**Background**

An integrator equips rescue and site-security teams with small aircraft that look at an incident and then carry medicine or tools to it. Each aircraft is set up for one customer's site, with that customer's choice of camera and radio. The teams start from yards and truck beds where there is no runway. They need a 3D-printed VTOL reconnaissance drone.

**Goals**

- Take off and land upright, and fly 15 km at 150 km/h without a load.
- Carry 3 kg, in a package up to 85 mm across and 230 mm long, at a take-off mass of 8 kg. Without a load, but with its battery, the drone weighs 5 kg.
- Show the ground in forward flight and the horizon in the hover.
- Let the crew change battery and load in the field without tools. The integrator changes camera, radio and motor electronics on a bench with hand tools.

**Constraints**

- In flight everything stays inside a circle of 550 mm, seen along the direction of take-off. Standing height is 1.05 m at most.
- It stands and hovers in a steady wind of 8 m/s, and flies in rain.
- It survives a landing as hard as a drop of 100 mm at full mass.
- It runs on 44.4 V lithium packs, which suit the customers' chargers.
- A person can cut the motors' supply in plain sight, at least 200 mm from any blade, while the flight electronics stay on.
- Volume is 50 a year. The cost to make is to stay under €6,000.
- The maker is a small prototype shop for printed and machined parts. It has no budget for moulds, and two fitters do all the assembly.

## Design

## What the flight asks for

At 8 kg the hover needs 78 N of thrust. The 550 mm circle limits the rotor area, and so sets the power. A drop of 100 mm at full mass brings 8 × 9.81 × 0.1 = 7.8 J to the legs; I size each leg for 550 N. The four then stop the drone with 4 × 550 / 8 = 275 m/s², or 28 g, so the cargo pushes with 3 × 275 = 825 N toward the tail, and the battery with 1.5 × 275 = 413 N. To keep to 550 N, legs that yield like springs must give 2 × 7.8 / 2,200 = 0.007 m, or 7 mm. That isn't shown, and stiffer legs raise all these loads. An ordinary landing at 0.5 m/s, taken as 10 g, asks only 300 and 150 N of the drawer.

## Lift, steering and loading

| Question | Taken | Alternative | Why it loses |
|---|---|---|---|
| Lift | Two propellers turning opposite ways on one axis | Four rotors side by side | They fill at most 69% of the circle, less than one 470 mm disc with room to tilt (73%), and need four drives and their arms |
| Forward flight | Body, fins and propellers carry the weight, nose up | A wing | It tips the standing drone over (below) |
| Steering in the hover | Motor head tilting 10° about two axes | Fins alone | Two fins on one line push sideways in one direction only |
| Loading | One drawer from the tail | Door in the side | An 85 mm opening takes a quarter of the tube's circumference |
| Shells | Printed nylon | Moulded | 13 moulds at an assumed €10,000 cost €2,600 an aircraft in the first year, over 40% of the cost aim |

A wing for 8 kg at 150 km/h needs about 0.15 m² at a lift coefficient of 0.5. Flat-on to 8 m/s it catches 39 Pa × 1.2 × 0.15 = 7 N, or 4 N m about the feet. Tube and fins already add about 4 N m. The legs' rounded tips touch the ground 200 mm from the axis on the diagonals, so the tipping edge is 141 mm out, and the empty drone resists with 5.4 × 9.81 × 0.141 = 7.5 N m. Without a wing it stands; with one it falls, and a gust of 9.5 m/s turns the 8 N m into 8 × (9.5 / 8)² = 11. Tips at 154 mm would give only 5.8 N m, hardly more than the 4 × (9.5 / 8)² = 5.6 that this gust brings without a wing.

The price is attitude. I estimate 15° nose up without cargo, and 44° at 120 km/h with 3 kg.

## Propellers and their drive

The propellers are 470 mm across. With both head axes at their stops the tips reach about 250 mm from the body's axis. Hovering at 8 kg is estimated at 5,400 rpm and 1.2 N m a shaft, or 2 × 1.2 × 565 = 1,360 W at the shafts.

A bought coaxial motor unit drives both directly. The rear hub sits on the bell under an M12 × 1 nut. At 6 N m this clamps with 6,000 / (0.2 × 12) = 2,500 N, and friction holds 0.15 × 2,500 × 8.25 mm = 3.1 N m against a peak of 2.2. Two pins back it up, so no set screw presses on the hollow shaft.

| Axis | Needs | Has |
|---|---|---|
| Propellers | 1.2 N m in the hover at 8 kg, 1.26 at the estimated 8.4 | 1.4 and 1.3 N m lasting, 2.2 peak |
| Head, each way | 0.042 kg × 0.47² / 12 × 984 × 2.16 = 1.6 N m if one propeller's gyroscopic moment stood alone at 9,400 rpm; air loads in fast flight to be tested | 4.8 N m lasting, 10 at stall, 124°/s |
| Fins | 45 N × 20 mm = 0.9 N m; a stalled fin's load lies farther back, and its moment is to be worked out | 1.5 N m lasting, 3.2 at stall |

## The tilting head

The motor sits in an aluminium cup, the cup in a ring, and the ring on two blocks inside the nose cone. Four flanged 5 × 13 × 4 bearings carry the thrust. At 10° and full load the thrust gives 78 × sin 10° × 0.370 m = 5.0 N m about the centre of mass.

Two servos push the cup through rods. The cup's joints lie 51.5 mm behind the pivots and the horns are 16 mm long, a gain of 3.2. Metal stops act at 11.5°. Because the two axes affect each other, servo end points can't guard the stops, so these must bear a stalled servo. I estimate that they do, with little margin; the stress in ring, cup and blocks at 10 N m must be worked out before release. So the flight controller holds each tilt to 10° and works out both servos' angles from the two together.

## Fins in the slipstream

Each forward fin turns 35° each way on a 6 mm spindle in two sealed bearings, 22.5 mm apart. With 45 N at 142 mm from the body's axis, the outer bearing takes 45 × 78 / 22.5 = 156 N. A slotted dog passes only torque to the servo.

## A stiff tube with a drawer in it

The load sets the body's size. The bay is 94 mm across inside its straps; tray, ribs and skin bring the tube to 120 mm. Its nylon wall is 1.6 mm thick. Over 500 mm of its length, four 5 mm carbon rods bonded into wall ribs add about eight times its bending stiffness (19.6 mm² each, 54.4 mm from the axis, taking 120 GPa against 1.7).

The ribs also guide the drawer. Battery and cargo lie in line in it, battery ahead, and a divider with five positions keeps short loads forward. The tail goes on by a bayonet with a 25° twist and a thumb screw. Two stop screws on the drawer bear on the tail's frame.

The drop sizes the legs and the drawer. Their nylon bears about 48 MPa.

| Part | Taken | Ground |
|---|---|---|
| Leg's tab | Solid, 10 × 60 mm | 550 × 148 / (10 × 60² / 6) = 14 MPa in bending. A window in it would bring 27 MPa with the tips at 154 mm, and 27 × 148 / 102 = 39 at 200 |
| Leg's socket | Side walls of 3.5 mm | 2.4 mm suits tips at 154 mm; 2.4 × 148 / 102 = 3.5 |
| Divider | 3 mm aluminium | Between the tray's lips it bends with 825 / 2 × 34 mm = 14 N m, or 14,000 / (97 × 3² / 6) = 96 MPa of 160. Nylon 4 mm thick would see 54 |
| Walls behind the battery | Two of 3 mm | 413 / 2 × 31 mm = 6.4 N m, or 22 MPa |
| Cargo tray | 270 mm² at the divider's notches | 4.85 kg × 275 = 1,330 N, or 5 MPa, and about 9 more in bending |
| Stop screws' seats | Blocks 8 mm thick, joined to the tray's shell over 25 mm | 667 N each, 6 mm from the shell: 667 × 6 / (25 × 8² / 6) = 15 MPa. Round bosses, joined over 6 mm, would see 63 |
| Tail's frame | 3 mm, backed by the legs' sockets | 667 / 24 mm² = 28 MPa under each stop screw's head |

## Pieces and how they are made

| Pieces | Material | Process and what it asks |
|---|---|---|
| 13 kinds of shell, fin, bracket and tray | PA12 | Nylon powder printing: ways out for powder, 0.2 mm a side at spigots, bearing seats reamed |
| Motor cup, gimbal ring | Aluminium 6061-T6 | Turned; flats milled |
| Pivot blocks | Aluminium 6061-T6 | Milled; slanted seat in a second set-up |
| Hubs, propeller nuts, drive dogs | Aluminium 7075-T6 | Turned; pin holes in a jig |
| Fin spindles | Stainless steel 420 | Turned, hardened, journal ground |
| Pivot pins | Stainless steel 303 | Turned, shank and journal in one grip |
| Heat spreader, cargo divider | Aluminium 5052-H32 | Laser cut |
| Camera window; pads and lead seal | Acrylic; foam | Laser cut |
| Power board | FR4 | Four layers, heavy copper |

Motor unit, propellers, servos, speed controllers, battery, radio and camera are bought.

## Power, leads and rain

The battery docks on a floating plug. Motor current loops through an arming plug in the belly; the electronics branch off ahead of it through a 10 A fuse. The speed controllers hang on a belly hatch with their fins in the slipstream. Their leads lie in loops that let the hatch stand 30 mm off its seat.

The nose has windows, since the motor needs air. Behind it a bulkhead is closed but for 0.3 mm round its two servos; the phase leads pass through a foam plug in a raised collar. Two 4 mm drains let the water out.

The camera is fixed and looks square to the tube through the belly: down and ahead in flight, level in the hover. Hoses from the airspeed probe run to a sensor on the bulkhead. The probe stands in the slipstream, so its reading is of use only in fast flight.

## Assembly and service

1. Link gimbal and head servos in the open, then screw them into the nose.
2. Fill the electronics tray, slide it into the servo frame, and wire it to the nose.
3. Slide this front into the tube; add antenna, hatch and fin towers.
4. Slide in the drawer and twist on the tail.
5. Fit the propellers, and the arming plug last.

For a new camera or radio the drawer and arming plug come out, the towers, hatch and antenna come off, and the front slides out, which is a bench job.

## Check against the brief

| Target | Verdict |
|---|---|
| 5 kg without load, 8 kg at take-off | Missed: estimated 5.4 and 8.4 kg. Would the buyer accept this, and the weight of a larger pack? If not, as much must come off other parts. So must anything over 1.3 / 1.2 × 8 = 8.7 kg at take-off, where the hover takes all the lasting torque of the weaker motor |
| Upright take-off and landing | To be tested. At 8.4 kg the hover takes 1.26 of the weaker motor's 1.3 N m, too close for an estimate; if the measured torque is higher, mass must come off or the motor must grow |
| 150 km/h without load | To be tested. It relies on blade camber, as the outer pitch of 230 mm alone gives 36 m/s at 9,400 rpm, against 41.7 needed. The thrust left at that speed is first to be calculated from the blade sections; if it's short, the propellers need more pitch |
| 15 km without load | Missed on paper, and to be tested. 244 Wh at an estimated 2,300 W gives 15.9 km to a flat battery, with no reserve; 15 km takes 230 Wh and leaves 14 for take-off and landing. The flight controller lands the drone when 50 Wh are left, of which a minute's hover with cargo takes under 30; that allows (244 − 50) / 230 × 15 = 12.7 km, less take-off and the drag of the wide legs. The pack must grow by 230 + 50 − 244 = 36 Wh, and by what take-off, the drag of the wide legs and its own weight take, which is to be worked out; the cargo bay can spare it 255 − 230 = 25 mm, or 42 Wh, and more needs a longer tube |
| 3 kg; 85 × 230 mm | Package met: the bay is 94 mm across, and 255 long with the divider in its last slot, where the drawer's lead must be laid through the divider's notch. Flight with 3 kg to be tested; 244 Wh at an estimated 2,450 W and 120 km/h gives 12 km to a flat battery, or 9.5 to the charge kept for landing, both less take-off and the drag of the wide legs, and 150 km/h held for long would overload the motors |
| Ground and horizon in view | Met by the camera's direction: 15° to 44° ahead of straight down in flight, level in the hover |
| Field change without tools | Met: thumb screw, bayonet, drawer and straps work by hand |
| Bench change with hand tools | Met: screws and plugs hold all three, and the speed controllers come off with the hatch |
| 550 mm circle | Met: about 500 mm at full tilt |
| 1.05 m height | Met: 953 mm, and about 990 to the blade tips at full tilt |
| 8 m/s wind | To be tested, standing and in the hover. Standing, the sum above gives 7.5 N m against about 4, so a gust of 8 × √(7.5 / 4) = 11 m/s tips it |
| Rain | To be tested; it sheds rain but isn't watertight |
| 100 mm drop | To be tested, legs and drawer; at 28 g the sums above give 14 MPa in the leg's tab, and at most 28 in the nylon of the drawer and the tail's frame. The legs' stiffness, and the force it gives at 8.4 kg, must be known first; above 550 N a leg, they need softer feet |
| 44.4 V packs | Met: 12 cells of 3.7 V |
| Motor cut-off, 200 mm from blades | Met: over 250 mm at full tilt |
| 50 a year without moulds, two fitters | Moulds: met, as all 13 kinds of shell are printed. Fitters: not shown; their hours for about one aircraft a week are to be estimated |
| €6,000 | Not costed. Printed shells, bought drives and plain turned parts serve it, but parts and fitters' hours must be priced before release |

## A short charge

The model that follows doesn't have the larger pack, which holds up its release, as do the head's stresses and the cost, both still to be worked out; the mass, up to 8.7 kg, waits for the buyer's answer.

design.py (build123d, millimetres) builds the pieces and their assembly, and ends with product, the parts list, where each made piece names the folder of its shop programs. Its other words: bodies: what moves as one, the first standing still; joins: how the copies of a body hold; joints: a tree, each at 0 in the pose drawn; loops: pins that close a linkage; cables: drawn only; order: each copy with the way it comes from, and how far; show: about six seconds of the product at work; in_place: wound, tied or threaded where it sits; yearly: how many are made in a year; spec: the ratings, loads, sizes and flows of such a product; turn: leaves its place by turning; drives: what moves each axis; tools: tool points with their payload; balances: it walks, flies, swims or balances. Part 1 of 4:

FILE: design.py
"""Coaxial tail-sitter reconnaissance drone with a printed fuselage, a tilting motor head and two all-moving fins.

The drone's own frame: X along the tube toward the nose, Z along the forward fins. A "turn" is an angle about X from +Z.
In forward flight the fins lie level, and +Y, the belly, faces the ground.
"""
import math

from build123d import *


# ---------------------------------------------------------------- pose
AXIS_HEIGHT, ROLL, HEADING = 232.2, 45, -90
FRONT_PROP_TURN, REAR_PROP_TURN, BELL_HOLE_TURN, LOWER_FIN_SWING = -16, -54, 37, 25

# ---------------------------------------------------------------- fuselage
SKIN_R = 60
WALL, TUBE_WALL = 2.4, 1.6
LAND_R, PLAY, SPIGOT_WALL = 55, 0.2, 2
SPIGOT_R = LAND_R - PLAY
SPIGOT_BORE_R = SPIGOT_R - SPIGOT_WALL
BOSS_R, BOSS_D = 47, 9  # inner end and width of the insert bosses
RIM_X, CREASE_X, NOSE_X, TUBE_X, TAIL_X, TAIL_END_X = 62, 4, -25, -61, -660, -745
RIM_R, MOUTH_R = 36.5, 35.7  # the mouth clears the motor can by 0.8 with both head axes at their stops
CREASE_WALL, MOUTH_WALL, CONE_WALL = 5, 3.2, 3  # the cone's wall at its two ends, and over the pivot blocks
CONE_SLOPE = (SKIN_R - RIM_R) / (RIM_X - CREASE_X)
CONE_ANGLE = math.degrees(math.atan(CONE_SLOPE))
WINDOW_X, WINDOW_HALF, WINDOW_CORNER = (5, 51), (28, 25), 6  # windows in the belly and opposite it: stations, half widths there, corner radius
CHIN_X, CHIN_HALF = (5, 26), (34, 31)  # window on one fin's side of the nose, at -Z
TONGUE_X, TONGUE_GAP_X, TONGUE_GAP = -84, -41, 40  # the nose's spigot and its gaps at the fins
BAND_RIBS, BAND_RIB_H = 7, 1.2
KEY_W, KEY_L, KEY_R = 8, 3, 57.5  # key between band and nose
SLOT_X, SLOT_W, SLOT_R, SLOT_TURN = -94, 10, 57.6, 16  # recesses for fin brackets, a pair on each of four sides
FOOT_SCREW_X = (-67, -89)
NOSE_SCREW_X, RING_SCREW_X, RING_SCREW_TURN, TOP_SCREW_X = (-66, -78), -184, 28.5, (-220, -296)
NOSE_SCREW_TURNS, ANTENNA_SCREW_TURN = (45, 225, 315), 149  # the fourth pair also holds the antenna
QUARTERS, DIAGONALS, SIDES, BELLY = (0, 90, 180, 270), (45, 135, 225, 315), (0, 180), 270
HOOPS = [(TUBE_X, -97), (-177, -191), (-216, -224), (-292, -300), (-382, -386), (-466, -470), (-550, -554), (-634, TAIL_X)]
RIB_X, RIB_W, RIB_R, RIB_POINT = (-100, -636), 9, 50, 14  # wall ribs that hold the rods and guide the drawer, pointed at both ends
KEY_RIB_X, KEY_RIB_W, KEY_RIB_TURN = (-590, RIB_X[1]), 4, 110  # a short fifth rib lets the drawer in one way round only
ROD_D, ROD_R, ROD_L = 5, 54.4, 500
ROD_X, CHANNEL_D = (sum(RIB_X) + ROD_L) / 2, ROD_D + 0.3
HATCH_X, HATCH_SPAN, HATCH_R, HATCH_SCREW_X = (-97, -191), 72, 58, -102  # service hatch in the belly: stations, degrees, inner radius
OPENING_X, OPENING_W = (-107.5, -177), 64  # under the hatch
DRAIN_D, DRAIN_TURNS = 4, (240, 290)  # rain leaves the nose ahead of the bulkhead
TAIL_ROUND_X, TAIL_END_R, TAIL_SPIGOT_X = -698, 34, -640
LUG_X, LUG_R, LUG_SPANS, LUG_RAMP, TWIST = (-643, -650), 57.3, (30, 20, 20, 20), 5, 25  # the tail's bayonet; its wide lug goes in one way only
LOCK_X, LOCK_TURN, LOCK_L = -650, 212, 8  # thumb screw whose tip keeps the bayonet from turning back
WEB_X, WEB_BORE = (-670, -673), 70  # the tail's frame, on which the drawer stands
VENT_D, VENT_R = 7, 25

# ---------------------------------------------------------------- fastenings
CLEAR_M3, INSERT_D, INSERT_L, PILOT_D, SINK_D = 3.4, 4, 4, 2.3, 6.72  # ISO 10642 M3 head
SPOT, SPOT_D = 0.2, 6.2  # flat seats under screw heads on the round skin
PILOT_BOSS, PILOT_DEPTH, LEAD = 7, 8, 0.8  # bosses for tapping screws, lead-in of the spigots
M2_5, M3, M4, CLEAR_M2_5, CLEAR_M4, SINK_M4, INSERT_M4_D = 2.5, 3, 4, 2.9, 4.5, 9, 5
PRESS_METAL, PRESS_PIN, PRESS_NYLON = 0.01, 0.03, 0.07  # interference of bearing seats and pins
SLIDE_GROUND, SLIDE_TURNED = 0.01, 0.02  # journals slide into their bearings, so that nothing is pressed through the balls

# ---------------------------------------------------------------- fins
SPINDLE_X = -68
FIN_LEAD = 48  # leading edge ahead of the spindle
FIN_ROWS = [(64.5, 222, 12), (142, 222, 12), (213, 160, 9)]  # distance from the axis, chord, thickness
FIN_STEP = [(60, 60), (60, 88), (18, 88), (8, 95), (-30, 95), (-38, 82), (-48, 82), (-47, 60)]  # cut round the bracket
FIN_SCREW_Z, FIN_SCREW_SEAT, FIN_EDGE, FIN_SKIN = 109, 4.6, 1.2, 1.2
FIN_CELLS = [(0.03, 0.16), (0.31, 0.38), (0.44, 0.58), (0.59, 0.73)]  # hollows, as parts of the chord
SPAR_X, SPAR_D, SPAR_Z = -9.5, 4, (95, 140)
TOWER_ROWS = [(57, -86, -48, 29), (68, -85, -49, 26), (80, -83, -55, 22), (89, -77, -59, 18)]  # height, rear, front, width
SADDLE_X, SADDLE_W, SADDLE_R, FOOT_W, FOOT_SEAT_R = -85, 41, 63, 8, 60
PILOT_BOSS_D, PILOT_BOSS_Z = 18, 55.5
TOWER_FLOAT = 0.4  # the tower finds its place on the drive dog before its screws are tightened
FIN_BEARING, FIN_BEARING_Z = (6, 13, 5), (61.5, 84)  # 686-2RS
FIN_SEAT_D = FIN_BEARING[1] - PRESS_NYLON
SPINDLE_D, SPINDLE_Z, SPINDLE_FLAT, SPINDLE_FLAT_Z = 6, (48.5, 128), 2.1, 97
JOURNAL_D, TANG_ROOT_R, TANG_LEAD = SPINDLE_D - SLIDE_GROUND, 0.5, 0.7
COLLAR_D, COLLAR_Z, SHOULDER_D, TANG_W = 12.6, (53.5, 61), 8, 3
SPACER_D, SPACER_Z = 7.5, (FIN_BEARING_Z[1] + FIN_BEARING[2], SPAR_Z[0])  # the fin stands on it, so the spindle needs no groove where it bends most
DOG_D, DOG_L, DOG_SPLINE_L, DOG_BORE_D, DOG_SLOT_L, DOG_SLOT_W, DOG_LEAD = 12, 13, 4, 7.5, 5, TANG_W + 0.1, 0.6
LEG_T = 10
LEG_OUTLINE = [(-673, 58), (-673, 63), (-790, 203), (-805, 203), (-790, 60), (-746, 60), (-738, 45), (-730, 45)]
LEG_WINDOWS = [[(-696, 69), (-766, 153), (-733, 69)], [(-744, 69), (-785, 160), (-781, 69)]]
# A landing presses the tab's inner end on the socket's rear wall and its outer end on the front wall; the screws only keep it in
TAB_X, TAB_R, TAB_SCREW_R, TAB_INSERT_L, SOCKET_WALL = (-678, -738), 15, (20, 28), 6, 3.5
TAB_OUTLINE = [(TAB_X[0], SKIN_R + 1), (TAB_X[0], 44), (-722, TAB_R), (TAB_X[1], TAB_R), (TAB_X[1], SKIN_R + 1)]
PROBE_D, PROBE_Z, PROBE_X, STEM_X, STEM_D, STEM_Z = 7, 68, (-55, 0), -45, 6.4, 52
BARB_D, BARB_GAP, STATIC_X = 2.2, 3.4, -22  # total and static pressure, for hoses of 2 x 3
FIN_TRAVEL = 35
ANTENNA_TURN, ANTENNA_T, ANTENNA_PIN_X, ANTENNA_FOOT_R, ANTENNA_EAR_R = 135, 4, -92, 62, 61
JACK_R, JACK_D, JACK_FLANGE_D, JACK_BORE_D = (42, 54.5), 6, 8, 3.4  # MCX jack in the frame, into which the antenna plugs
ANTENNA_OUTLINE = [(-69.5, 61), (-66, 88), (-72, 93), (-145, 95), (-145, 93.5), (-110, 88), (-76, 84), (-74.5, 61)]

# ---------------------------------------------------------------- head
GIMBAL_X, TILT, SHIM_T = 43, 10, 0.5
RING_D, RING_BORE, RING_Z, RING_FLAT = 70, 61, (-12, 8.5), 34  # longer behind the pivots, where it bears a servo that stalls on the stop
RING_W, RING_STOP_D = RING_Z[1] - RING_Z[0], 62.5  # the rear edge of its bore stops the cup at 11.5 degrees
RING_FLARE_D, RING_FLARE_L = 63.2, 5.5  # keeps the ring off the turning can
PIVOT_BEARING, PIVOT_FLANGE = (5, 13, 4), (15, 1)  # F695
PIVOT_SEAT_D, PIVOT_HOLE_D = PIVOT_BEARING[1] - PRESS_METAL, 4
PIVOT_TOP = RING_FLAT + PIVOT_FLANGE[1]
PIVOT_SEAT = PIVOT_TOP - PIVOT_BEARING[2]
BLOCK_W, BLOCK_X, BLOCK_HEEL_X, BLOCK_HEEL_Z = 16, (26, 52), 29.1, 31.5  # the heel stops the ring at 11.5 degrees
BLOCK_Z = PIVOT_TOP + SHIM_T  # the shims are chosen to suit the printed cone; the blocks lift off by hand for each trial
PIN_D, PIN_L, PIN_SHANK_D, PIN_SHANK_L, PIN_LEAD = PIVOT_BEARING[0] - SLIDE_TURNED, 5, PIVOT_HOLE_D + PRESS_PIN, 4.5, 0.4
BLOCK_SCREW_X, BLOCK_SCREW_Y, BLOCK_SPOT, BLOCK_SPOT_D = (37, 49), 5, 0.3, 5.2
CUP_X, CUP_L, CUP_D, CUP_BAND_D, CUP_BAND_Z = 0.5, 48.5, 52, 56.5, 23.5
CUP_BORE, CUP_BASE, CUP_LEAD_D, CUP_FLAT = 47.3, 5.5, 14, 28
CUP_VENT_D, CUP_VENT_Z, CUP_VENTS = 8, 13, 10
MOTOR_PCD, MOTOR_CASE_D, MOTOR_FLANGE_X = 32, 47, 51  # motor base: 4 x M4 on 32
MOTOR_X = CUP_X + CUP_BASE
BELL_D, BELL_X, BELL_HOLE_D, BELL_HOLE_R = 56, (52, 76, 79), 4, 24.5
STUB_D, STUB_END_X, SHAFT_D, SHAFT_STEP_X, NOSE_SHAFT_D, SHAFT_END_X = 12, 107.5, 8, 109, 6, 137
FRONT_STATOR, REAR_STATOR = (50, 25, 54, 72), (38, 19, 17, 46)  # outside, bore, from, to
MOTOR_TEETH, MOTOR_POLES, AIR_GAP, MAGNET_T, MAGNET_GAP = 18, 20, 0.3, 1, 1.8  # N42SH magnets in steel cans, laminations of 0.2 electrical steel
TOOTH_SHARE, REAR_CAN_T = 0.06, 1.5  # a tooth's width as a part of the stator's diameter; the rear bell's wall
MOTOR_BEARINGS = {"front": ((12, 21, 5), (FRONT_STATOR[2] + 0.5, FRONT_STATOR[3] - 5)), "rear": ((8, 16, 5), (REAR_STATOR[2], REAR_STATOR[3]))}  # 6801 and 688
BEARING_SHOULDER = 1  # in the housing between each pair of bearings, where it takes the thrust
CLIP_D, CLIP_GROOVE_D, CLIP_T, CLIP_LAND, SHAFT_COLLAR_D, SHAFT_COLLAR_T = 14.4, 11.5, 0.8, 0.8, 10.4, 1.4  # they keep each rotor in its bearings
CLIP_X, SHAFT_COLLAR_X = (MOTOR_BEARINGS["front"][1][0] - CLIP_T, MOTOR_BEARINGS["front"][1][0]), (MOTOR_FLANGE_X, MOTOR_FLANGE_X + SHAFT_COLLAR_T)
STUB_BORE, STUB_MOUTH_D, STUB_MOUTH_X = 8.8, 9.4, 89  # the bore widens ahead, where the inner shaft bends most in forward flight
FAN_VANES, FAN_H = 12, 2.6  # on the rear bell: they draw air in behind the can, through the rear stator and out of the cup's holes
PROP_R, PROP_HUB_D, PROP_HUB_T, REAR_PROP_X, FRONT_PROP_X = 235, 24, 6, 95, 123
# The pair carries 8 kg at 5,400 rpm and 1.2 N m a shaft, and 1.3 times that at 1.55 N m
BLADE_ROWS = [  # radius, leading edge, trailing edge, angle, thickness
    (8, 10.5, 10.5, 0, 5.6), (16, 10.5, 10.5, 1, 5.5), (27, 11, 11, 5, 5.2), (40, 12, 16, 12, 4.8), (53, 13, 24, 16, 4.4), (70, 14.5, 29.5, 17, 4),
    (90, 15, 29.5, 16.5, 3.6), (115, 15.3, 26.5, 15.5, 3.2), (140, 15.3, 22.5, 14, 2.8), (190, 14, 15, 11, 2.1),
    (210, 12.5, 12, 10, 1.8), (222, 10.5, 10, 9.5, 1.6), (230, 6.5, 8.5, 9, 1.4), (PROP_R, 0.5, 7.5, 9, 1)]
REAR_HUB_D, FRONT_HUB_D, DRIVE_PIN_D, REAR_PIN_R, FRONT_PIN_R, DRIVE_PIN_DEPTH = 21, 16, 2, 8.2, 5.5, 4
DRIVE_HOLE_D, SET_SCREW_Z, SET_SCREW_L, SHAFT_FLAT = DRIVE_PIN_D - PRESS_METAL, 6, 5, 0.5
# The rear nut, at 6 N m, clamps propeller and hub on the bell's face. Two more drive pins key the hub to that face, so that nothing presses on the hollow stub
BELL_PIN_DEPTH, BELL_SOCKET_D, BELL_SOCKET_DEPTH = 6.2, 2.1, 2.2  # their depth in the hub, and their blind holes in the bell
NUT_D, NUT_L, NUT_FLATS, NUT_FLAT_Z = 17, 6, 15, 2
SPINNER_D, SPINNER_L, SPINNER_NECK, SPINNER_TIP_R, SPINNER_HOLE_D, SPINNER_HOLE_Z = 17, 19, 4, 2, 3, 13.5
SPINNER_THREAD, SPINNER_DRILL = 11.5, 15.5  # 9 of full thread for the 8 that the shaft stands out

# ---------------------------------------------------------------- servos and linkage
SERVO_L, SERVO_W, SERVO_H, SERVO_NOSE = 40, 20, 26, 10  # low-profile standard servo; output 10 from one end
SERVO_TAB_Z, SERVO_TAB_T, SERVO_TAB_L, SERVO_HOLES = -10, 2.5, 54, (48, 10)
SERVO_MID = SERVO_NOSE - SERVO_L / 2
GROMMET_L, GROMMET_W, GROMMET_Z = 3, 4.2, -22  # where the lead leaves, at the far end of the case
SPLINE_D, SPLINE_ROOT_D, SPLINE_TEETH, SPLINE_Z = 5.9, 5.3, 25, (0.5, 4)  # 25T servo spline
FIN_SERVO_Z = 39
HORN_R, HORN_T, BALL_D, BALL_STAND, BALL_TOP, BALL_OFFSET, LINK_L, PUSHROD_L = 16, 4.5, 7, 9, 2.5, 17, 13, 36.5
BALL_X, STUD_L = CUP_X - BALL_STAND, 22
HEAD_SERVO_AT = (31, 4)  # the yaw servo's output; the pitch servo's is its mirror image
HORN_SPAN = math.dist(HEAD_SERVO_AT, (0, -BALL_OFFSET))
# With the head straight the horns lean outward, so that horn and rod stay clear of dead centre with both axes at their stops
HORN_LEAN = math.degrees(math.acos((HORN_R ** 2 + HORN_SPAN ** 2 - PUSHROD_L ** 2) / (2 * HORN_R * HORN_SPAN)) - math.asin(HEAD_SERVO_AT[0] / HORN_SPAN))
HEAD_SERVO_X = BALL_X - BALL_STAND - HORN_T - SPLINE_Z[0]
BULKHEAD_X, BULKHEAD_T, BULKHEAD_HOLE_D = HEAD_SERVO_X + SERVO_TAB_Z, 6, 37
BULKHEAD_HOLE_AT = (-2, -2)  # toward the cup's link screws, which go in through the hole
BULKHEAD_SCREWS = [(33, 33), (-33, -33), (-44, 16), (16, -44)]
BULKHEAD_BOSS_L, BULKHEAD_SEAT_R, BULKHEAD_COLLAR = 10, 51.4, 4
LEAD_SEAL_D, LEAD_SEAL_T, LEAD_SEAL_HOLE_D = BULKHEAD_HOLE_D + 1, BULKHEAD_T + BULKHEAD_COLLAR, 10.5
SENSOR_AT, SENSOR_HOLES, ROD_NUT_T = (-27, -6), 16, 1.5

# ---------------------------------------------------------------- frame and electronics
# The deck lies level in forward flight: its own z points away from the belly, its own y along the fins.
FRAME_X, FRAME_RING_X, FRAME_PANEL_HALF = (-49, -191), (-96, -177), 26
DECK_Z, DECK_T, DECK_W, DECK_X, REAR_WALL_T = 10, 3, 97, (-109, -224), 8
DECK_WINDOW_X, DECK_WINDOW_W, RAIL_X, RAIL_Y, RAIL_T = -169, 28, (-108, -132), (45.5, 52.6), 1.6
DECK_SCREW_Y, DECK_SCREW_Z, DECK_POST_D = 12, 48.5, 8.4
ESC_SIZE, ESC_R, ESC_TURN, ESC_HOLES = (62, 28, 10), 56, 18, 54
ESC_FINS, ESC_FIN_SIZE, ESC_SOCKET = 8, (46, 24, 12), (12, 18, 8)  # the fins stand in the slipstream: 0.5 W/K, a rise of 45 K in the hover
ESC_X = sum(OPENING_X) / 2
BOARD_SIZE, BOARD_X, BOARD_Z, BOARD_HOLES, BOARD_HOLE_D, BOARD_CORNER = (96, 88, 1.6), -158, 5, (88, 80), 3.2, 3
BATTERY_PADS, ARMING_PADS = [(-31, 7), (-16.5, -4)], [(-42, 7), (-42, -7)]  # on the board: plus, minus; out, back
ESC_PADS = [[(-26, -29), (-17, -29)], [(-26, -38), (-17, -38)]]  # plus, minus
BATTERY_WIRE_HOLE_D, ESC_WIRE_HOLE_D = 4.8, 3.75  # for 8 and 4 mm2
SERVO_PLUGS, LINK_PLUG = [(42, 29.4), (42, -29.4), (42, -16.2), (42, 16.2)], (42, 0)  # yaw, pitch, upper fin, lower fin
CONTROLLER_X, CONTROLLER_W, CONTROLLER_HOLES, DAMPER_D, DAMPER_H = -142, 38, 30.5, 7, 7  # 30.5 mm flight controller pattern
GNSS_X, GNSS_Z, GNSS_TILT, GNSS_SIZE, GNSS_HOLES, GNSS_SEAT = -207, 37, 45, (25, 25, 9), 32, 7  # it sees the sky in the hover and in forward flight
ARM_T, RADIO_X, RADIO_SIZE, RADIO_HOLES, RADIO_LEAD_AT, EAR_T = 3, -260, (36, 16, 8), 44, (-11, 41), 3.5
SPREADER_SIZE, SPREADER_SHIFT, SPREADER_CORNER = (90, 52, 1), -15, 4  # the radio's heat spreader, clamped under it with thermal paste
SPREADER_PINS, SPREADER_PIN_D, SPREADER_PIN_TIP, SPREADER_HOLE_D = 55, 2.1, 1, 2.5  # two tapered pins on the tray locate it
CAMERA_X, CAMERA_R, CAMERA_W, CAMERA_HOLES, LENS_D = -248, 46, 22, 30, 14  # it looks down and ahead in forward flight, and level in the hover
PANE_D, PANE_T, PANE_R, PANE_OPEN_D = 24, 1.5, 57.5, 20
PLUG_Z, PLUG_HOLES, PLUG_BODY, PLUG_FLOAT = 21, 38, (28, 13), 1  # blind-mate battery plug
CONTACT_D, CONTACT_GAP, CONTACT_L = 6, 14, 12
SIGNAL_AT, SIGNAL_HOLES, SIGNAL_BODY, SIGNAL_NOSE, SIGNAL_SUNK = (-10, -42), 22, (14, 7), (10, 4.4, 7), 5  # blind-mate signal plug
ARMING_X, ARMING_R, ARMING_FACE = -203, 45, 7  # arming plug in the belly: 600 above the ground, 300 under the propellers

# ---------------------------------------------------------------- drawer
BATTERY_SIZE, BATTERY_CORNER, BATTERY_X = (145, 72, 66), 8, -299.8
TRAY_X, TRAY_WALL, TRAY_END, TRAY_R, RUNNER_R = (DECK_X[1], -376, -662), 2, 3, 54.6, RIB_R - 0.3
FORK_L, FORK_FLARE, ARM_GAP = 10, 3.5, 30  # the front wall's flared forks find the ribs from 7 degrees off
STRAP_X, STRAP_W, STRAP_T = (-285, -345), 20, 1
TRAY_WINDOW_Z, TRAY_WINDOW = -2, (36, 32, 5)
CARGO_WALL, CARGO_LIP_Z, CARGO_SCREWS, PAD_T, PAD_D = 1.6, 8, [(43, 0), (-43, 0)], 6, 76  # the bay takes 95 x 255, 1.8 litres
CARGO_R = RUNNER_R - CARGO_WALL
CARGO_PITCH, CARGO_STATIONS, STRAP_SLOT_TURN = 40, 5, 25
DIVIDER_SLOTS = [-486 - k * CARGO_PITCH for k in range(CARGO_STATIONS)]  # the divider keeps a short load forward
STRAP_SLOTS = [x + 1.5 * CARGO_PITCH for x in DIVIDER_SLOTS]
DIVIDER_X, DIVIDER_T, DIVIDER_TAB_W, DIVIDER_TAB_R, CARGO_STRAP_X = DIVIDER_SLOTS[2], 3, 12, 51.8, STRAP_SLOTS[0:3:2]
LIP_SPAN, NOTCH_Z = 30, CARGO_LIP_Z - DIVIDER_TAB_W  # the tray's thick lips lead the cargo's weight to the stop screws
STOP_R, STOP_TURNS, STOP_L, STOP_HEAD, STOP_NUT_T, STOP_INSERT_L = 43, (135, 225), 12, 4, 2, 6  # set once, so that the tail holds the drawer home without play
HANDLE_SIZE, HANDLE_BAR, HANDLE_Z = (30, 54), 6, -12
COMPASS_AT, COMPASS_SIZE, SERVICE_AT, SERVICE_D = (10, 18), (16, 14, 5), (-16, 18), 8  # the compass lies 290 behind the battery and 440 behind its leads
DRAWER_LEAD_D, DRAWER_LEAD_R, DRAWER_LEAD_TURN, DRAWER_LEAD_X = 2.5, 52, 197, (-612, -636)

DOWN, UP = (Align.CENTER, Align.CENTER, Align.MAX), (Align.CENTER, Align.CENTER, Align.MIN)
CUT = Mode.SUBTRACT


# ================================================================ places
def radial(x, r, turn):
    """At station x and radius r, with z pointing outward."""
    return Rot(turn, 0, 0) * Pos(x, 0, r)


def fore(x, y=0, z=0):
    """With z pointing toward the nose."""
    return Location(Plane((x, y, z), x_dir=(0, 1, 0), z_dir=(1, 0, 0)))


def aft(x, y=0, z=0):
    """With z pointing toward the tail."""
    return fore(x, y, z) * Rot(180, 0, 0)


def cone_r(x, depth=0):
    """Radius of the nose cone at station x, that far under its skin."""
    return SKIN_R - CONE_SLOPE * (x - CREASE_X) - depth * math.hypot(1, CONE_SLOPE)


def lifted(places, by):
    return [p * Pos(0, 0, by) for p in places]


def pair(span):
    return (-span / 2, span / 2)


def ears(place, span):
    return [place * Pos(u, 0, 0) for u in pair(span)]


FLIP = Rot(180, 0, 0)
BLOCK_SCREWS = [Pos(x, y, cone_r(x)) * Rot(0, CONE_ANGLE, 0) * Pos(0, 0, -BLOCK_SPOT) for x in BLOCK_SCREW_X for y in pair(2 * BLOCK_SCREW_Y)]
CONE_SCREWS = [Rot(t, 0, 0) * p for t in SIDES for p in BLOCK_SCREWS]
NOSE_SCREWS = [radial(x, 0, t) for t in NOSE_SCREW_TURNS for x in NOSE_SCREW_X]
ANTENNA_SCREWS = [radial(x, 0, ANTENNA_SCREW_TURN) for x in NOSE_SCREW_X]
JACK = radial(ANTENNA_PIN_X, 0, ANTENNA_TURN)
RING_SCREWS = [radial(RING_SCREW_X, 0, t + s) for t in QUARTERS if t != BELLY for s in pair(2 * RING_SCREW_TURN)]
HATCH_SCREWS = [radial(x, 0, BELLY + s) for x in (HATCH_SCREW_X, RING_SCREW_X) for s in pair(2 * RING_SCREW_TURN)]
TOP_SCREWS = [radial(x, 0, 0) for x in TOP_SCREW_X]
SLOT_SCREWS = [radial(FOOT_SCREW_X[1], 0, t + s) for t in (90, 270) for s in pair(2 * SLOT_TURN)]
FOOT_SCREWS = [radial(x, 0, t + s) for t in SIDES for s in pair(2 * SLOT_TURN) for x in FOOT_SCREW_X]
LOCK = radial(LOCK_X, 0, LOCK_TURN)
TAB_SCREWS = [aft(TAB_X[1], 0, r) for r in TAB_SCREW_R]
LEG_SCREWS = [Rot(t, 0, 0) * p for t in DIAGONALS for p in TAB_SCREWS]
BULKHEAD_SEATS = [aft(BULKHEAD_X, y, z) for y, z in BULKHEAD_SCREWS]
DRAINS = [radial(BULKHEAD_X + DRAIN_D / 2 - PLAY, 0, t) for t in DRAIN_TURNS]
MOTOR_SCREWS = [Rot(0, 0, t) * Pos(MOTOR_PCD / 2, 0, 0) for t in DIAGONALS]
CUP_BALLS = [(0, -BALL_OFFSET), (-BALL_OFFSET, 0)]  # yaw, pitch
HEAD_SERVOS = [fore(HEAD_SERVO_X, *HEAD_SERVO_AT) * Rot(0, 0, 90), fore(HEAD_SERVO_X, *HEAD_SERVO_AT[::-1])]
HORNS = [s * Rot(0, 0, lean) for s, lean in zip(HEAD_SERVOS, (HORN_LEAN, -HORN_LEAN))]
FIN_SERVOS = [radial(SPINDLE_X, FIN_SERVO_Z, t) for t in SIDES]
SERVO_SCREWS = [Pos(SERVO_MID + u, v, SERVO_TAB_Z) for u in pair(SERVO_HOLES[0]) for v in pair(SERVO_HOLES[1])]
SENSOR_SCREWS = [fore(BULKHEAD_X, SENSOR_AT[0], SENSOR_AT[1] + s) for s in pair(SENSOR_HOLES)]
DECK = Rot(90, 0, 0)
DECK_TOP, WALL_X = DECK_Z + DECK_T, DECK_X[1] + REAR_WALL_T
DECK_SCREWS = [aft(FRAME_X[1], DECK_SCREW_Y, z) for z in pair(2 * DECK_SCREW_Z)]
ESCS = [radial(ESC_X, ESC_R, BELLY + s) for s in pair(2 * ESC_TURN)]
ESC_SCREWS = [p * Pos(x, 0, SKIN_R - SPOT - ESC_R) for p in ESCS for x in pair(ESC_HOLES)]
BOARD = DECK * Pos(BOARD_X, 0, BOARD_Z) * FLIP
BOARD_SCREWS = [BOARD * Pos(u, v, 0) for u in pair(BOARD_HOLES[0]) for v in pair(BOARD_HOLES[1])]
CONTROLLER = DECK * Pos(CONTROLLER_X, 0, DECK_TOP)
DAMPERS = [CONTROLLER * Pos(u, v, 0) for u in pair(CONTROLLER_HOLES) for v in pair(CONTROLLER_HOLES)]
GNSS = DECK * Pos(GNSS_X, 0, GNSS_Z) * Rot(0, GNSS_TILT, 0) * Rot(0, 0, 90)
SPREADER, CAMERA = radial(RADIO_X, BOSS_R, 0) * FLIP, radial(CAMERA_X, CAMERA_R, BELLY) * FLIP
RADIO = SPREADER * Pos(0, 0, SPREADER_SIZE[2])
PLUG, ARMING = DECK * fore(WALL_X, 0, PLUG_Z), radial(ARMING_X, ARMING_R, BELLY) * Rot(0, 0, 90)
SIGNAL_PLUG, SIGNAL_SOCKET = aft(TRAY_X[0] + SIGNAL_SUNK, *SIGNAL_AT), fore(TRAY_X[0] - SIGNAL_SUNK, *SIGNAL_AT)
GNSS_SCREWS, RADIO_SCREWS, CAMERA_SCREWS = ears(GNSS, GNSS_HOLES), ears(RADIO, RADIO_HOLES), ears(CAMERA, CAMERA_HOLES)
PLUG_SCREWS = ears(PLUG, PLUG_HOLES) + ears(SIGNAL_PLUG, SIGNAL_HOLES) + ears(ARMING, PLUG_HOLES)
SOCKET_SCREWS = ears(SIGNAL_SOCKET, SIGNAL_HOLES)
TRAY_SCREWS = [aft(TRAY_X[1], y, z) for y, z in CARGO_SCREWS]
STOPS = [Rot(t, 0, 0) * aft(TRAY_X[2], 0, STOP_R) for t in STOP_TURNS]


# ================================================================ features, used inside a BuildPart
def turned(profile, mode=Mode.ADD):
    """Revolves (radius, z) about Z."""
    with BuildSketch(Plane.XZ) as s:
        Polygon(*profile, align=None)
    revolve(s.sketch, Axis.Z, mode=mode)


def lathed(profile, mode=Mode.ADD):
    """Revolves (station, radius) about X."""
    with BuildSketch(Plane.XY) as s:
        Polygon(*profile, align=None)
    revolve(s.sketch, Axis.X, mode=mode)


def sleeve(x, outer, inner=0, mode=Mode.ADD):
    lathed([(x[0], inner), (x[0], outer), (x[1], outer), (x[1], inner)], mode)


def slab(x, y, z, mode=Mode.ADD, at=(Location(),)):
    """A box between pairs of coordinates, at each of the places."""
    with Locations(*[p * Pos(sum(x) / 2, sum(y) / 2, sum(z) / 2) for p in at]):
        Box(abs(x[1] - x[0]), abs(y[1] - y[0]), abs(z[1] - z[0]), mode=mode)


def post(at, d, z, mode=Mode.ADD):
    """A cylinder along the z of each place, between two heights."""
    with Locations(*lifted(at, min(z))):
        Cylinder(d / 2, abs(z[1] - z[0]), align=UP, mode=mode)


def bore(at, d, z):
    post(at, d, z, CUT)


def sink(at, d, shank):
    """A 90 degree countersink whose top lies at each place."""
    with Locations(*at):
        Cone(shank / 2, d / 2, (d - shank) / 2, align=DOWN, mode=CUT)
    bore(at, d, (0, 1))


def plate(outline, thickness, corner=0, mode=Mode.ADD):
    """An outline (x, z), extruded to both sides of the XZ plane."""
    with BuildSketch(Plane.XZ) as s:
        Polygon(*outline, align=None)
        if corner:
            fillet(s.vertices(), corner)
    extrude(s.sketch, thickness / 2, both=True, mode=mode)


def rounded(at, width, height, corner, z, mode=Mode.ADD):
    """A rectangle with round corners, extruded along the z of the place."""
    with BuildSketch(Plane(at * Pos(0, 0, min(z)))) as s:
        RectangleRounded(width, height, corner)
    extrude(s.sketch, abs(z[1] - z[0]), mode=mode)


def spline_outline():
    step = math.pi / SPLINE_TEETH
    return [(d / 2 * math.cos(k * step), d / 2 * math.sin(k * step)) for k, d in enumerate((SPLINE_D, SPLINE_ROOT_D) * SPLINE_TEETH)]


def splined(z, mode=Mode.ADD):
    with BuildSketch(Plane.XY.offset(z[0])) as s:
        Polygon(*spline_outline(), align=None)
    extrude(s.sketch, z[1] - z[0], mode=mode)


def hex_socket(flats, top, depth):
    with BuildSketch(Plane.XY.offset(top)) as s:
        RegularPolygon(flats / 2, 6, major_radius=False)
    extrude(s.sketch, -depth, mode=CUT)


def rib_notches(x):
    """Ways for the wall ribs of the tube."""
    slab(x, pair(RIB_W + 3 * PLAY), (RUNNER_R, SKIN_R), CUT, [Rot(t, 0, 0) for t in DIAGONALS])


def sector(x, r, turn, span, mode=Mode.ADD):
    """Part of a sleeve, span degrees wide about that turn."""
    with BuildSketch(Plane(Rot(turn - span / 2 + 90, 0, 0))) as s:
        Polygon((x[0], r[0]), (x[0], r[1]), (x[1], r[1]), (x[1], r[0]), align=None)
    revolve(s.sketch, Axis.X, span, mode=mode)


def upright(outline, z, turn, mode=Mode.ADD):
    """An outline (x, y), extruded outward between two radii at that turn."""
    with BuildSketch(Plane(radial(0, z[0], turn))) as s:
        Polygon(*outline, align=None)
    extrude(s.sketch, z[1] - z[0], dir=Plane(Rot(turn, 0, 0)).z_dir, mode=mode)


def wall_rib(x, width, turns):
    """A rib in the tube whose ends are pointed and ramped."""
    (front, rear), half, top = x, width / 2, SKIN_R - TUBE_WALL + 0.5
    with BuildPart(mode=Mode.PRIVATE) as rib:
        upright([(front, 0.5), (front - RIB_POINT, half), (rear + RIB_POINT, half), (rear, 0.5), (rear, -0.5), (rear + RIB_POINT, -half), (front - RIB_POINT, -half), (front, -0.5)], (RIB_R, top), 0)
        plate([(front, top), (front, LAND_R + PLAY), (front - RIB_POINT, RIB_R), (rear + RIB_POINT, RIB_R), (rear, LAND_R + PLAY), (rear, top)], 2 * width, mode=Mode.INTERSECT)
    for turn in turns:
        add(rib.part, rotation=(turn, 0, 0))


def insert_seats(at, top):
    bore(at, INSERT_D, (BOSS_R - 3, top + 1))


def tail_solid(depth, mode):
    """All that lies within the tail's skin, or that far under it."""
    shoulder, end = (TAIL_ROUND_X, SKIN_R - depth), (TAIL_END_X + depth, TAIL_END_R - depth / 2)
    with BuildSketch(Plane.XY) as s:
        with BuildLine():
            Polyline(shoulder, (TAIL_X, shoulder[1]), (TAIL_X, 0), (end[0], 0), end)
            TangentArc(shoulder, end, tangent=(-1, 0))
        make_face()
    revolve(s.sketch, Axis.X, mode=mode)


def ring_profile(bore_d, outer_d, z, lead=0.3):
    """Section of a plain ring with all four edges chamfered."""
    a, b, (z0, z1) = bore_d / 2, outer_d / 2, z
    return [(a + lead, z0), (b - lead, z0), (b, z0 + lead), (b, z1 - lead), (b - lead, z1), (a + lead, z1), (a, z1 - lead), (a, z0 + lead)]


# ================================================================ fuselage
def make_nose_housing():
    inner = SKIN_R - WALL
    knee = CREASE_X + (cone_r(CREASE_X, CREASE_WALL) - inner) / CONE_SLOPE
    lip = CREASE_X + (cone_r(CREASE_X, MOUTH_WALL) - MOUTH_R) / CONE_SLOPE
    pad = [(x, cone_r(x, CONE_WALL)) for x in (BLOCK_X[0], BLOCK_X[1] + 1)]
    with BuildPart() as p:
        lathed([(RIM_X, MOUTH_R), (RIM_X, RIM_R), (CREASE_X, SKIN_R), (NOSE_X, SKIN_R), (NOSE_X, SPIGOT_R), (TONGUE_X + LEAD, SPIGOT_R), (TONGUE_X, SPIGOT_R - LEAD),
                (TONGUE_X, SPIGOT_BORE_R), (NOSE_X + 4, SPIGOT_BORE_R), (NOSE_X + 9, inner), (knee, inner), (lip, MOUTH_R)])
        for turn, x, half in ((90, WINDOW_X, WINDOW_HALF), (270, WINDOW_X, WINDOW_HALF), (180, CHIN_X, CHIN_HALF)):
            with BuildSketch(Plane(radial(0, 0, turn))):
                Polygon((x[0], -half[0]), (x[1], -half[1]), (x[1], half[1]), (x[0], half[0]), align=None)
                fillet(vertices(), WINDOW_CORNER)
            extrude(amount=SKIN_R + 1, mode=CUT)
        # flat seats with side guides for the two pivot blocks, which slide in from behind
        with BuildPart(mode=Mode.PRIVATE) as guide:
            plate([(pad[0][0], pad[0][1] - 4), (pad[0][0], pad[0][1] - 0.6), (GIMBAL_X, cone_r(GIMBAL_X, CONE_WALL) - 0.6), (GIMBAL_X, cone_r(GIMBAL_X, CONE_WALL) - 3)], BLOCK_W + 5)
        with BuildPart(mode=Mode.PRIVATE) as seat:
            plate([(CREASE_X, BLOCK_HEEL_Z), (CREASE_X, pad[0][1] + CONE_SLOPE), (pad[0][0] - 1, pad[0][1] + CONE_SLOPE), pad[1], (pad[1][0], BLOCK_HEEL_Z)], BLOCK_W + 2 * PLAY)
        for turn in SIDES:
            add(guide.part, rotation=(turn, 0, 0))
            add(seat.part, rotation=(turn, 0, 0), mode=CUT)
        post(CONE_SCREWS, BLOCK_SPOT_D - 0.4, (-1, 0))
        bore(CONE_SCREWS, CLEAR_M2_5, (-3, 1))
        bore(CONE_SCREWS, BLOCK_SPOT_D, (0, 2))
        # seat and bosses for the bulkhead, and the drains ahead of it
        sleeve((BULKHEAD_X, BULKHEAD_X + 3), SPIGOT_R - 0.5, BULKHEAD_SEAT_R)
        bore(DRAINS, DRAIN_D, (BOSS_R, SKIN_R))
        for y, z in BULKHEAD_SCREWS:
            slab((BULKHEAD_X, BULKHEAD_X + BULKHEAD_BOSS_L), pair(BOSS_D), (math.hypot(y, z), SPIGOT_R - 0.5), at=[Rot(math.degrees(math.atan2(-y, z)), 0, 0)])
        post(BULKHEAD_SEATS, BOSS_D + 0.4, (-BULKHEAD_BOSS_L, 0))
        bore(BULKHEAD_SEATS, INSERT_D, (-BULKHEAD_BOSS_L, 0))
        # the gaps in the spigot clock the head on the frame
        slab((TONGUE_GAP_X, TONGUE_X), pair(TONGUE_GAP), (-SKIN_R, SKIN_R), CUT)
        slab((NOSE_X, NOSE_X + KEY_L + PLAY), pair(KEY_W + 2 * PLAY), (SPIGOT_R, KEY_R + PLAY), CUT)
        bore(NOSE_SCREWS + ANTENNA_SCREWS, CLEAR_M3, (BOSS_R, SKIN_R))
    return p.part


def make_ribbed_band():
    pitch = (NOSE_X - TUBE_X) / BAND_RIBS
    inner, root = SKIN_R - WALL, SKIN_R - PLAY
    with BuildPart() as p:
        with BuildSketch(Plane.XY):
            with BuildLine():
                for k in range(BAND_RIBS):
                    x = TUBE_X + k * pitch
                    ThreePointArc((x, root), (x + pitch / 2, SKIN_R + BAND_RIB_H), (x + pitch, root))
                Polyline((NOSE_X, root), (NOSE_X, LAND_R), (NOSE_X - 5, LAND_R), (NOSE_X - 8, inner), (TUBE_X + 18, inner), (TUBE_X + 15, LAND_R), (TUBE_X, LAND_R), (TUBE_X, root))
            make_face()
        revolve(axis=Axis.X)
        slab((NOSE_X - 1, NOSE_X + KEY_L), pair(KEY_W), (LAND_R + PLAY, KEY_R))
        bore([radial(STEM_X, 0, 0)], STEM_D + PLAY, (STEM_Z, PROBE_Z))
        post(DRAINS, BOSS_D, (LAND_R + PLAY / 2, inner + 1))
        bore(DRAINS, DRAIN_D + 1, (BOSS_R, PROBE_Z))
        bore([radial(SPINDLE_X, 0, t) for t in SIDES], PILOT_BOSS_D + 2 * TOWER_FLOAT, (BOSS_R, PROBE_Z))
    return p.part


def make_body_tube():
    inner = SKIN_R - TUBE_WALL
    inside = []
    for front, rear in HOOPS:
        inside += [(front + 2, inner), (front, LAND_R)] if front != TUBE_X else [(front, LAND_R + LEAD), (front - LEAD, LAND_R)]
        inside += [(rear, LAND_R), (rear - 2, inner)] if rear != TAIL_X else [(rear + LEAD, LAND_R), (rear, LAND_R + LEAD)]
    ribs, pane, groove = [Rot(t, 0, 0) for t in DIAGONALS], [radial(CAMERA_X, 0, BELLY)], (LAND_R - 1, LUG_R + 1.5 * PLAY)
    with BuildPart() as p:
        lathed([(TAIL_X, SKIN_R), (TUBE_X, SKIN_R), *inside])
        # ribs, with open channels in which the carbon rods are bonded
        wall_rib(RIB_X, RIB_W, DIAGONALS)
        wall_rib(KEY_RIB_X, KEY_RIB_W, [KEY_RIB_TURN])
        bore([t * aft(ROD_X, 0, ROD_R) for t in ribs], CHANNEL_D, (-2, ROD_L + 2))
        slab((ROD_X + 2, ROD_X - ROD_L - 2), pair(CHANNEL_D), (RIB_R - 1, ROD_R), CUT, ribs)
        # belly: rebate and opening of the hatch, way for the arming plug, seat of the camera's window
        sector((HATCH_X[0] + 3, HATCH_X[1] - 3), (LAND_R, inner + 0.4), BELLY, HATCH_SPAN + 7)
        sector(HATCH_X, (HATCH_R, SKIN_R + 1), BELLY, HATCH_SPAN, CUT)
        slab(OPENING_X, (RIB_R - 8, SKIN_R), pair(OPENING_W), CUT)
        rounded(ARMING, PLUG_BODY[0] + 2, PLUG_BODY[1] + 2, 3, (0, SKIN_R - ARMING_R + 1), CUT)
        with BuildPart(mode=Mode.PRIVATE) as boss:
            post(pane, PANE_D + 4, (PANE_R - 1.5, SKIN_R))
            sleeve((TUBE_X, TAIL_X), inner + 0.5, mode=Mode.INTERSECT)
        add(boss.part)
        bore(pane, PANE_OPEN_D, (LAND_R, SKIN_R))
        bore(pane, PANE_D + 2 * PLAY, (PANE_R, SKIN_R + 1))
        # slots of the bayonet
        for turn, span in zip(QUARTERS, LUG_SPANS):
            sector((LUG_X[0] + 2 * PLAY, TAIL_X), groove, turn - TWIST, span + 2, CUT)
            sector((LUG_X[0] + 2 * PLAY, LUG_X[1] - PLAY), groove, turn - TWIST / 2, span + TWIST + 0.4, CUT)
        bore([LOCK], INSERT_M4_D, (LAND_R - 1, SKIN_R + 1))
        bore([LOCK], 13, (SKIN_R - 2 * SPOT, SKIN_R + 1))
        slab((TUBE_X, SLOT_X), pair(SLOT_W), (SLOT_R, SKIN_R + 1), CUT, [Rot(t + s, 0, 0) for t in QUARTERS for s in pair(2 * SLOT_TURN)])
        bore([radial(SPINDLE_X, 0, t) for t in SIDES], PILOT_BOSS_D + 2 * TOWER_FLOAT, (BOSS_R, SKIN_R + 1))
        bore(NOSE_SCREWS + ANTENNA_SCREWS + RING_SCREWS + HATCH_SCREWS + TOP_SCREWS + SLOT_SCREWS + FOOT_SCREWS, CLEAR_M3, (LAND_R - 1, SKIN_R + 1))
        bore(RING_SCREWS + TOP_SCREWS, SPOT_D, (SKIN_R - SPOT, SKIN_R + 1))
        sink(lifted(NOSE_SCREWS, SKIN_R - SPOT), SINK_D, CLEAR_M3)
        bore([JACK], JACK_BORE_D + 1.2, (LAND_R - 1, SKIN_R + 1))
    return p.part


def make_service_hatch():
    length, width, _ = ESC_SIZE
    with BuildPart() as p:
        sector((HATCH_X[0] - 1.5 * PLAY, HATCH_X[1] + 1.5 * PLAY), (HATCH_R, SKIN_R), BELLY, HATCH_SPAN - 0.6)
        # flat seats for the speed controllers, and windows for their fins
        slab(pair(length), pair(width), (0, HATCH_R + PLAY - ESC_R), at=ESCS)
        slab(pair(ESC_FIN_SIZE[0] + 4 * PLAY), pair(ESC_FIN_SIZE[1] + 4 * PLAY), (0, ESC_FIN_SIZE[2]), CUT, ESCS)
        bore(ESC_SCREWS + lifted(HATCH_SCREWS, SKIN_R - SPOT), CLEAR_M3, (ESC_R - SKIN_R, 1))
        bore(ESC_SCREWS + lifted(HATCH_SCREWS, SKIN_R - SPOT), SPOT_D, (0, 1))
    return p.part


def make_camera_window():
    with BuildPart() as p:
        Cylinder(PANE_D / 2, PANE_T, align=UP)
    return p.part

def make_tail_section():
    inner = SKIN_R - WALL
    with BuildPart() as p:
        with BuildSketch(Plane.XY):
            with BuildLine():
                Polyline((TAIL_ROUND_X, SKIN_R), (TAIL_X, SKIN_R), (TAIL_X, SPIGOT_R), (TAIL_SPIGOT_X - LEAD, SPIGOT_R), (TAIL_SPIGOT_X, SPIGOT_R - LEAD),
                         (TAIL_SPIGOT_X, SPIGOT_BORE_R), (TAIL_SPIGOT_X - LEAD, SPIGOT_BORE_R - 0.5), (TAIL_X - 3, SPIGOT_BORE_R - 0.5), (TAIL_X - 8, inner), (TAIL_ROUND_X, inner))
                TangentArc((TAIL_ROUND_X, inner), (TAIL_END_X + WALL, TAIL_END_R - 1), tangent=(-1, 0))
                Polyline((TAIL_END_X + WALL, TAIL_END_R - 1), (TAIL_END_X + WALL, 0), (TAIL_END_X, 0), (TAIL_END_X, TAIL_END_R))
                TangentArc((TAIL_ROUND_X, SKIN_R), (TAIL_END_X, TAIL_END_R), tangent=(-1, 0))
            make_face()
        revolve(axis=Axis.X)
        # sockets for the fins' tabs, tied together by the frame and the end wall
        knee, heel = TAB_OUTLINE[1:3]
        with BuildPart(mode=Mode.PRIVATE) as socket:
            plate([(WEB_X[1], SKIN_R), (WEB_X[1], knee[1] - 6), (knee[0] - 9, knee[1] - 6), heel, (TAIL_END_X, TAB_R), (TAIL_END_X, SKIN_R)], LEG_T + 2 * SOCKET_WALL)
            tail_solid(1, Mode.INTERSECT)
        sleeve(WEB_X, inner + 1, WEB_BORE / 2)
        for turn in DIAGONALS:
            add(socket.part, rotation=(turn, 0, 0))
        slab((TAB_X[0] + PLAY, TAB_X[1]), pair(LEG_T + 2 * PLAY), (TAB_R - 1, SKIN_R + 1), CUT, [Rot(t, 0, 0) for t in DIAGONALS])
        bore(LEG_SCREWS, CLEAR_M3, (0, TAB_X[1] - TAIL_END_X))
        # lugs of the bayonet, each with a ramp that draws the tail home, and the hole for the thumb screw's tip
        for turn, span in zip(QUARTERS, LUG_SPANS):
            sector(LUG_X, (SPIGOT_R - 1, LUG_R), turn, span)
            upright([(LUG_X[1], LUG_RAMP), (LUG_X[1] + 1.5, -PLAY), (LUG_X[1] - 1, -PLAY), (LUG_X[1] - 1, LUG_RAMP)], (SPIGOT_R, SKIN_R), turn + span / 2, CUT)
        bore([LOCK], M4 + 2 * PLAY, (BOSS_R, SKIN_R))
        # vents, which also drain the fuselage
        bore([Rot(t, 0, 0) * fore(TAIL_END_X, 0, VENT_R) for t in QUARTERS], VENT_D, (0, WALL))
    return p.part


def make_tail_fin():
    with BuildPart() as p:
        plate(LEG_OUTLINE, LEG_T)
        fillet(p.edges().filter_by(Axis.Y).group_by(Axis.Z)[-1], 3)
        chamfer([e for e in p.edges() if abs(e.center().Y) > LEG_T / 2 - 0.01 and e.center().Z > SKIN_R + 5], 1)
        for window in LEG_WINDOWS:
            plate(window, LEG_T, 1.5, CUT)
        tail_solid(0, CUT)  # the root sits on the tail's skin
        # tab
        plate(TAB_OUTLINE, LEG_T)
        chamfer(p.edges().filter_by(Axis.X).group_by(Axis.Z)[0], LEAD)
        bore(TAB_SCREWS, INSERT_D, (-TAB_INSERT_L - 2, 0))
    return p.part


# ================================================================ forward fins
def half_thickness(u, thickness):
    """Symmetric four-digit aerofoil with a blunt trailing edge, at part u of the chord."""
    return 5 * thickness * (0.2969 * math.sqrt(u) - 0.126 * u - 0.3516 * u ** 2 + 0.2843 * u ** 3 - 0.1036 * u ** 4) + u * FIN_EDGE / 2


def make_forward_fin():
    stations = [(1 - math.cos(k * math.pi / 10)) / 2 for k in range(11)]
    (root, *_), (tip, *_) = FIN_ROWS[0], FIN_ROWS[-1]
    with BuildPart() as p:
        for z, chord, thickness in FIN_ROWS:
            with BuildSketch(Plane.XY.offset(z)):
                with BuildLine():
                    side = [(FIN_LEAD - u * chord, half_thickness(u, thickness)) for u in stations]
                    foil = Spline(side[::-1] + [(x, -y) for x, y in side[1:]])
                    Line(foil @ 1, foil @ 0)
                make_face()
        loft(ruled=True)
        for u0, u1 in FIN_CELLS:  # open at the root, where the powder runs out
            for z, chord, thickness in FIN_ROWS:
                with BuildSketch(Plane.XY.offset({root: root - 1, tip: tip - 2}.get(z, z))):
                    side = [(FIN_LEAD - u * chord, half_thickness(u, thickness) - FIN_SKIN) for u in (u0, (2 * u0 + u1) / 3, u1)]
                    Polygon(*side, *[(x, -y) for x, y in reversed(side)], align=None)
            loft(ruled=True, mode=CUT)
        plate(FIN_STEP, 20, mode=CUT)
        # D-shaped socket for the spindle, and the channel of the carbon spar
        bore([Location()], SPINDLE_D + PLAY, (SPAR_Z[0], SPINDLE_Z[1] + 1))
        slab(pair(SPINDLE_D), (-SPINDLE_FLAT - PLAY / 2, -SPINDLE_D / 2 - PLAY), (SPINDLE_FLAT_Z + 1, SPINDLE_Z[1] + 1))
        bore([Pos(SPAR_X, 0, 0)], SPAR_D + 0.3, SPAR_Z)
        seat = Pos(0, 0, FIN_SCREW_Z) * Rot(90, 0, 0)
        bore([seat], CLEAR_M3, (-4.5, 8))
        bore([seat], SPOT_D, (FIN_SCREW_SEAT, 8))
    return p.part


def make_fin_bracket():
    feet = [Rot(s, 0, 0) for s in pair(2 * SLOT_TURN)]
    axis, top = [Pos(SPINDLE_X, 0, 0)], TOWER_ROWS[-1][0]
    with BuildPart() as p:
        for z, rear, front, width in TOWER_ROWS:
            with BuildSketch(Plane.XY.offset(z)):
                with Locations(((rear + front) / 2, 0)):
                    RectangleRounded(front - rear, width, 5)
        loft(ruled=True)
        with BuildPart(mode=Mode.PRIVATE) as saddle:
            sleeve((TUBE_X - 0.5, SADDLE_X), SADDLE_R)
            slab((TUBE_X, SLOT_X), pair(SADDLE_W), (0, top), Mode.INTERSECT)
        add(saddle.part)
        sleeve((0, SLOT_X), SKIN_R + PLAY, mode=CUT)
        sleeve((0, TUBE_X - 0.5), SKIN_R + BAND_RIB_H + 0.3, mode=CUT)
        slab((TUBE_X - 0.5, SLOT_X + 0.5), pair(FOOT_W), (SLOT_R, FOOT_SEAT_R), at=feet)
        slab((TUBE_X - 0.5, SADDLE_X), pair(FOOT_W), (SLOT_R, SKIN_R + 1), at=feet)
        post(axis, PILOT_BOSS_D, (PILOT_BOSS_Z, SKIN_R + 3))
        chamfer(p.edges().filter_by(GeomType.CIRCLE).filter_by_position(Axis.Z, PILOT_BOSS_Z - 0.1, PILOT_BOSS_Z + 0.1), LEAD)
        bore(FOOT_SCREWS[:4], CLEAR_M3 + PLAY, (SLOT_R - 1, SADDLE_R + 1))
        bore(FOOT_SCREWS[:4], 6.4, (FOOT_SEAT_R, top))
        # bearing seats
        seat, width = FIN_SEAT_D, FIN_BEARING[2]
        bore(axis, FIN_BEARING[1] - 2, (PILOT_BOSS_Z, top))
        bore(axis, seat, (PILOT_BOSS_Z, FIN_BEARING_Z[0] + width))
        bore(axis, seat, (FIN_BEARING_Z[1], top))
        sink([axis[0] * Pos(0, 0, top), axis[0] * Pos(0, 0, PILOT_BOSS_Z) * FLIP], seat + 1, seat)
        # groove over the airspeed probe
        bore([fore(PROBE_X[0] - 1, 0, PROBE_Z)], PROBE_D + 0.6, (0, 12))
        slab((PROBE_X[0] - 1, 0), pair(PROBE_D + 0.6), (SKIN_R, PROBE_Z), CUT)
    return p.part


def make_fin_spindle():
    r, collar, (z0, z1), (c0, c1) = JOURNAL_D / 2, COLLAR_D / 2, SPINDLE_Z, COLLAR_Z
    with BuildPart() as p:
        turned([(0, z0), (collar - 0.5, z0), (collar, z0 + 0.5), (collar, c1 - 0.3), (collar - 0.3, c1), (SHOULDER_D / 2, c1), (SHOULDER_D / 2, FIN_BEARING_Z[0]),
                (r, FIN_BEARING_Z[0]), (r, z1 - 0.5), (r - 0.5, z1), (0, z1)])
        with BuildSketch(Plane.YZ):
            Polygon((TANG_W / 2 - TANG_LEAD, z0), (TANG_W / 2, z0 + TANG_LEAD), (TANG_W / 2, c0), (COLLAR_D, c0), (COLLAR_D, z0), align=None)
            fillet(vertices().group_by(Axis.Y)[-1].sort_by(Axis.X)[0], TANG_ROOT_R)
            mirror(about=Plane.YZ)
        extrude(amount=COLLAR_D, both=True, mode=CUT)
        slab(pair(SPINDLE_D), (-SPINDLE_FLAT, -r), (SPINDLE_FLAT_Z, z1), CUT)
        bore([Pos(0, 0, FIN_SCREW_Z) * Rot(90, 0, 0)], M3, pair(COLLAR_D))
    return p.part


def make_drive_dog():
    with BuildPart() as p:
        turned([(2, 0), (DOG_D / 2 - 0.3, 0), (DOG_D / 2, 0.3), (DOG_D / 2, DOG_L - 0.3), (DOG_D / 2 - 0.3, DOG_L), (DOG_BORE_D / 2, DOG_L), (DOG_BORE_D / 2, DOG_SPLINE_L), (2, DOG_SPLINE_L)])
        splined((0, DOG_SPLINE_L), CUT)
        with BuildSketch(Plane.YZ):
            Polygon((0, DOG_L - DOG_SLOT_L), (DOG_SLOT_W / 2, DOG_L - DOG_SLOT_L), (DOG_SLOT_W / 2, DOG_L - DOG_LEAD), (DOG_SLOT_W / 2 + DOG_LEAD, DOG_L), (0, DOG_L), align=None)
            mirror(about=Plane.YZ)
        extrude(amount=DOG_D, both=True, mode=CUT)
    return p.part


# ================================================================ head
def make_motor_cup():
    r, band, seat = CUP_D / 2, CUP_BAND_D / 2, CUP_BORE / 2
    pivot = GIMBAL_X - CUP_X
    with BuildPart() as p:
        turned([(CUP_LEAD_D / 2, 0.5), (CUP_LEAD_D / 2 + 0.5, 0), (r - 1, 0), (r, 1), (r, CUP_BAND_Z - (band - r)), (band, CUP_BAND_Z), (band, CUP_L - 0.5), (band - 0.5, CUP_L),
                (seat + 0.5, CUP_L), (seat, CUP_L - 0.5), (seat, CUP_BASE), (CUP_LEAD_D / 2, CUP_BASE)])
        slab((CUP_FLAT, band + 1), pair(20), (pivot - 5, CUP_L), CUT, [Rot(0, 0, t) for t in SIDES])
        bore([Rot(0, 0, t) * Pos(0, 0, pivot) * Rot(0, 90, 0) for t in SIDES], M4, (seat - 1, band))
        bore([Rot(0, 0, k * 360 / CUP_VENTS) * Pos(0, 0, CUP_VENT_Z) * Rot(0, 90, 0) for k in range(CUP_VENTS)], CUP_VENT_D, (seat - 2, band))
        bore(MOTOR_SCREWS, CLEAR_M4, (0, CUP_BASE))
        sink([s * FLIP for s in MOTOR_SCREWS], SINK_M4, CLEAR_M4)
        bore([Pos(y, z, 0) for y, z in CUP_BALLS], M3, (0, CUP_BASE))
    return p.part
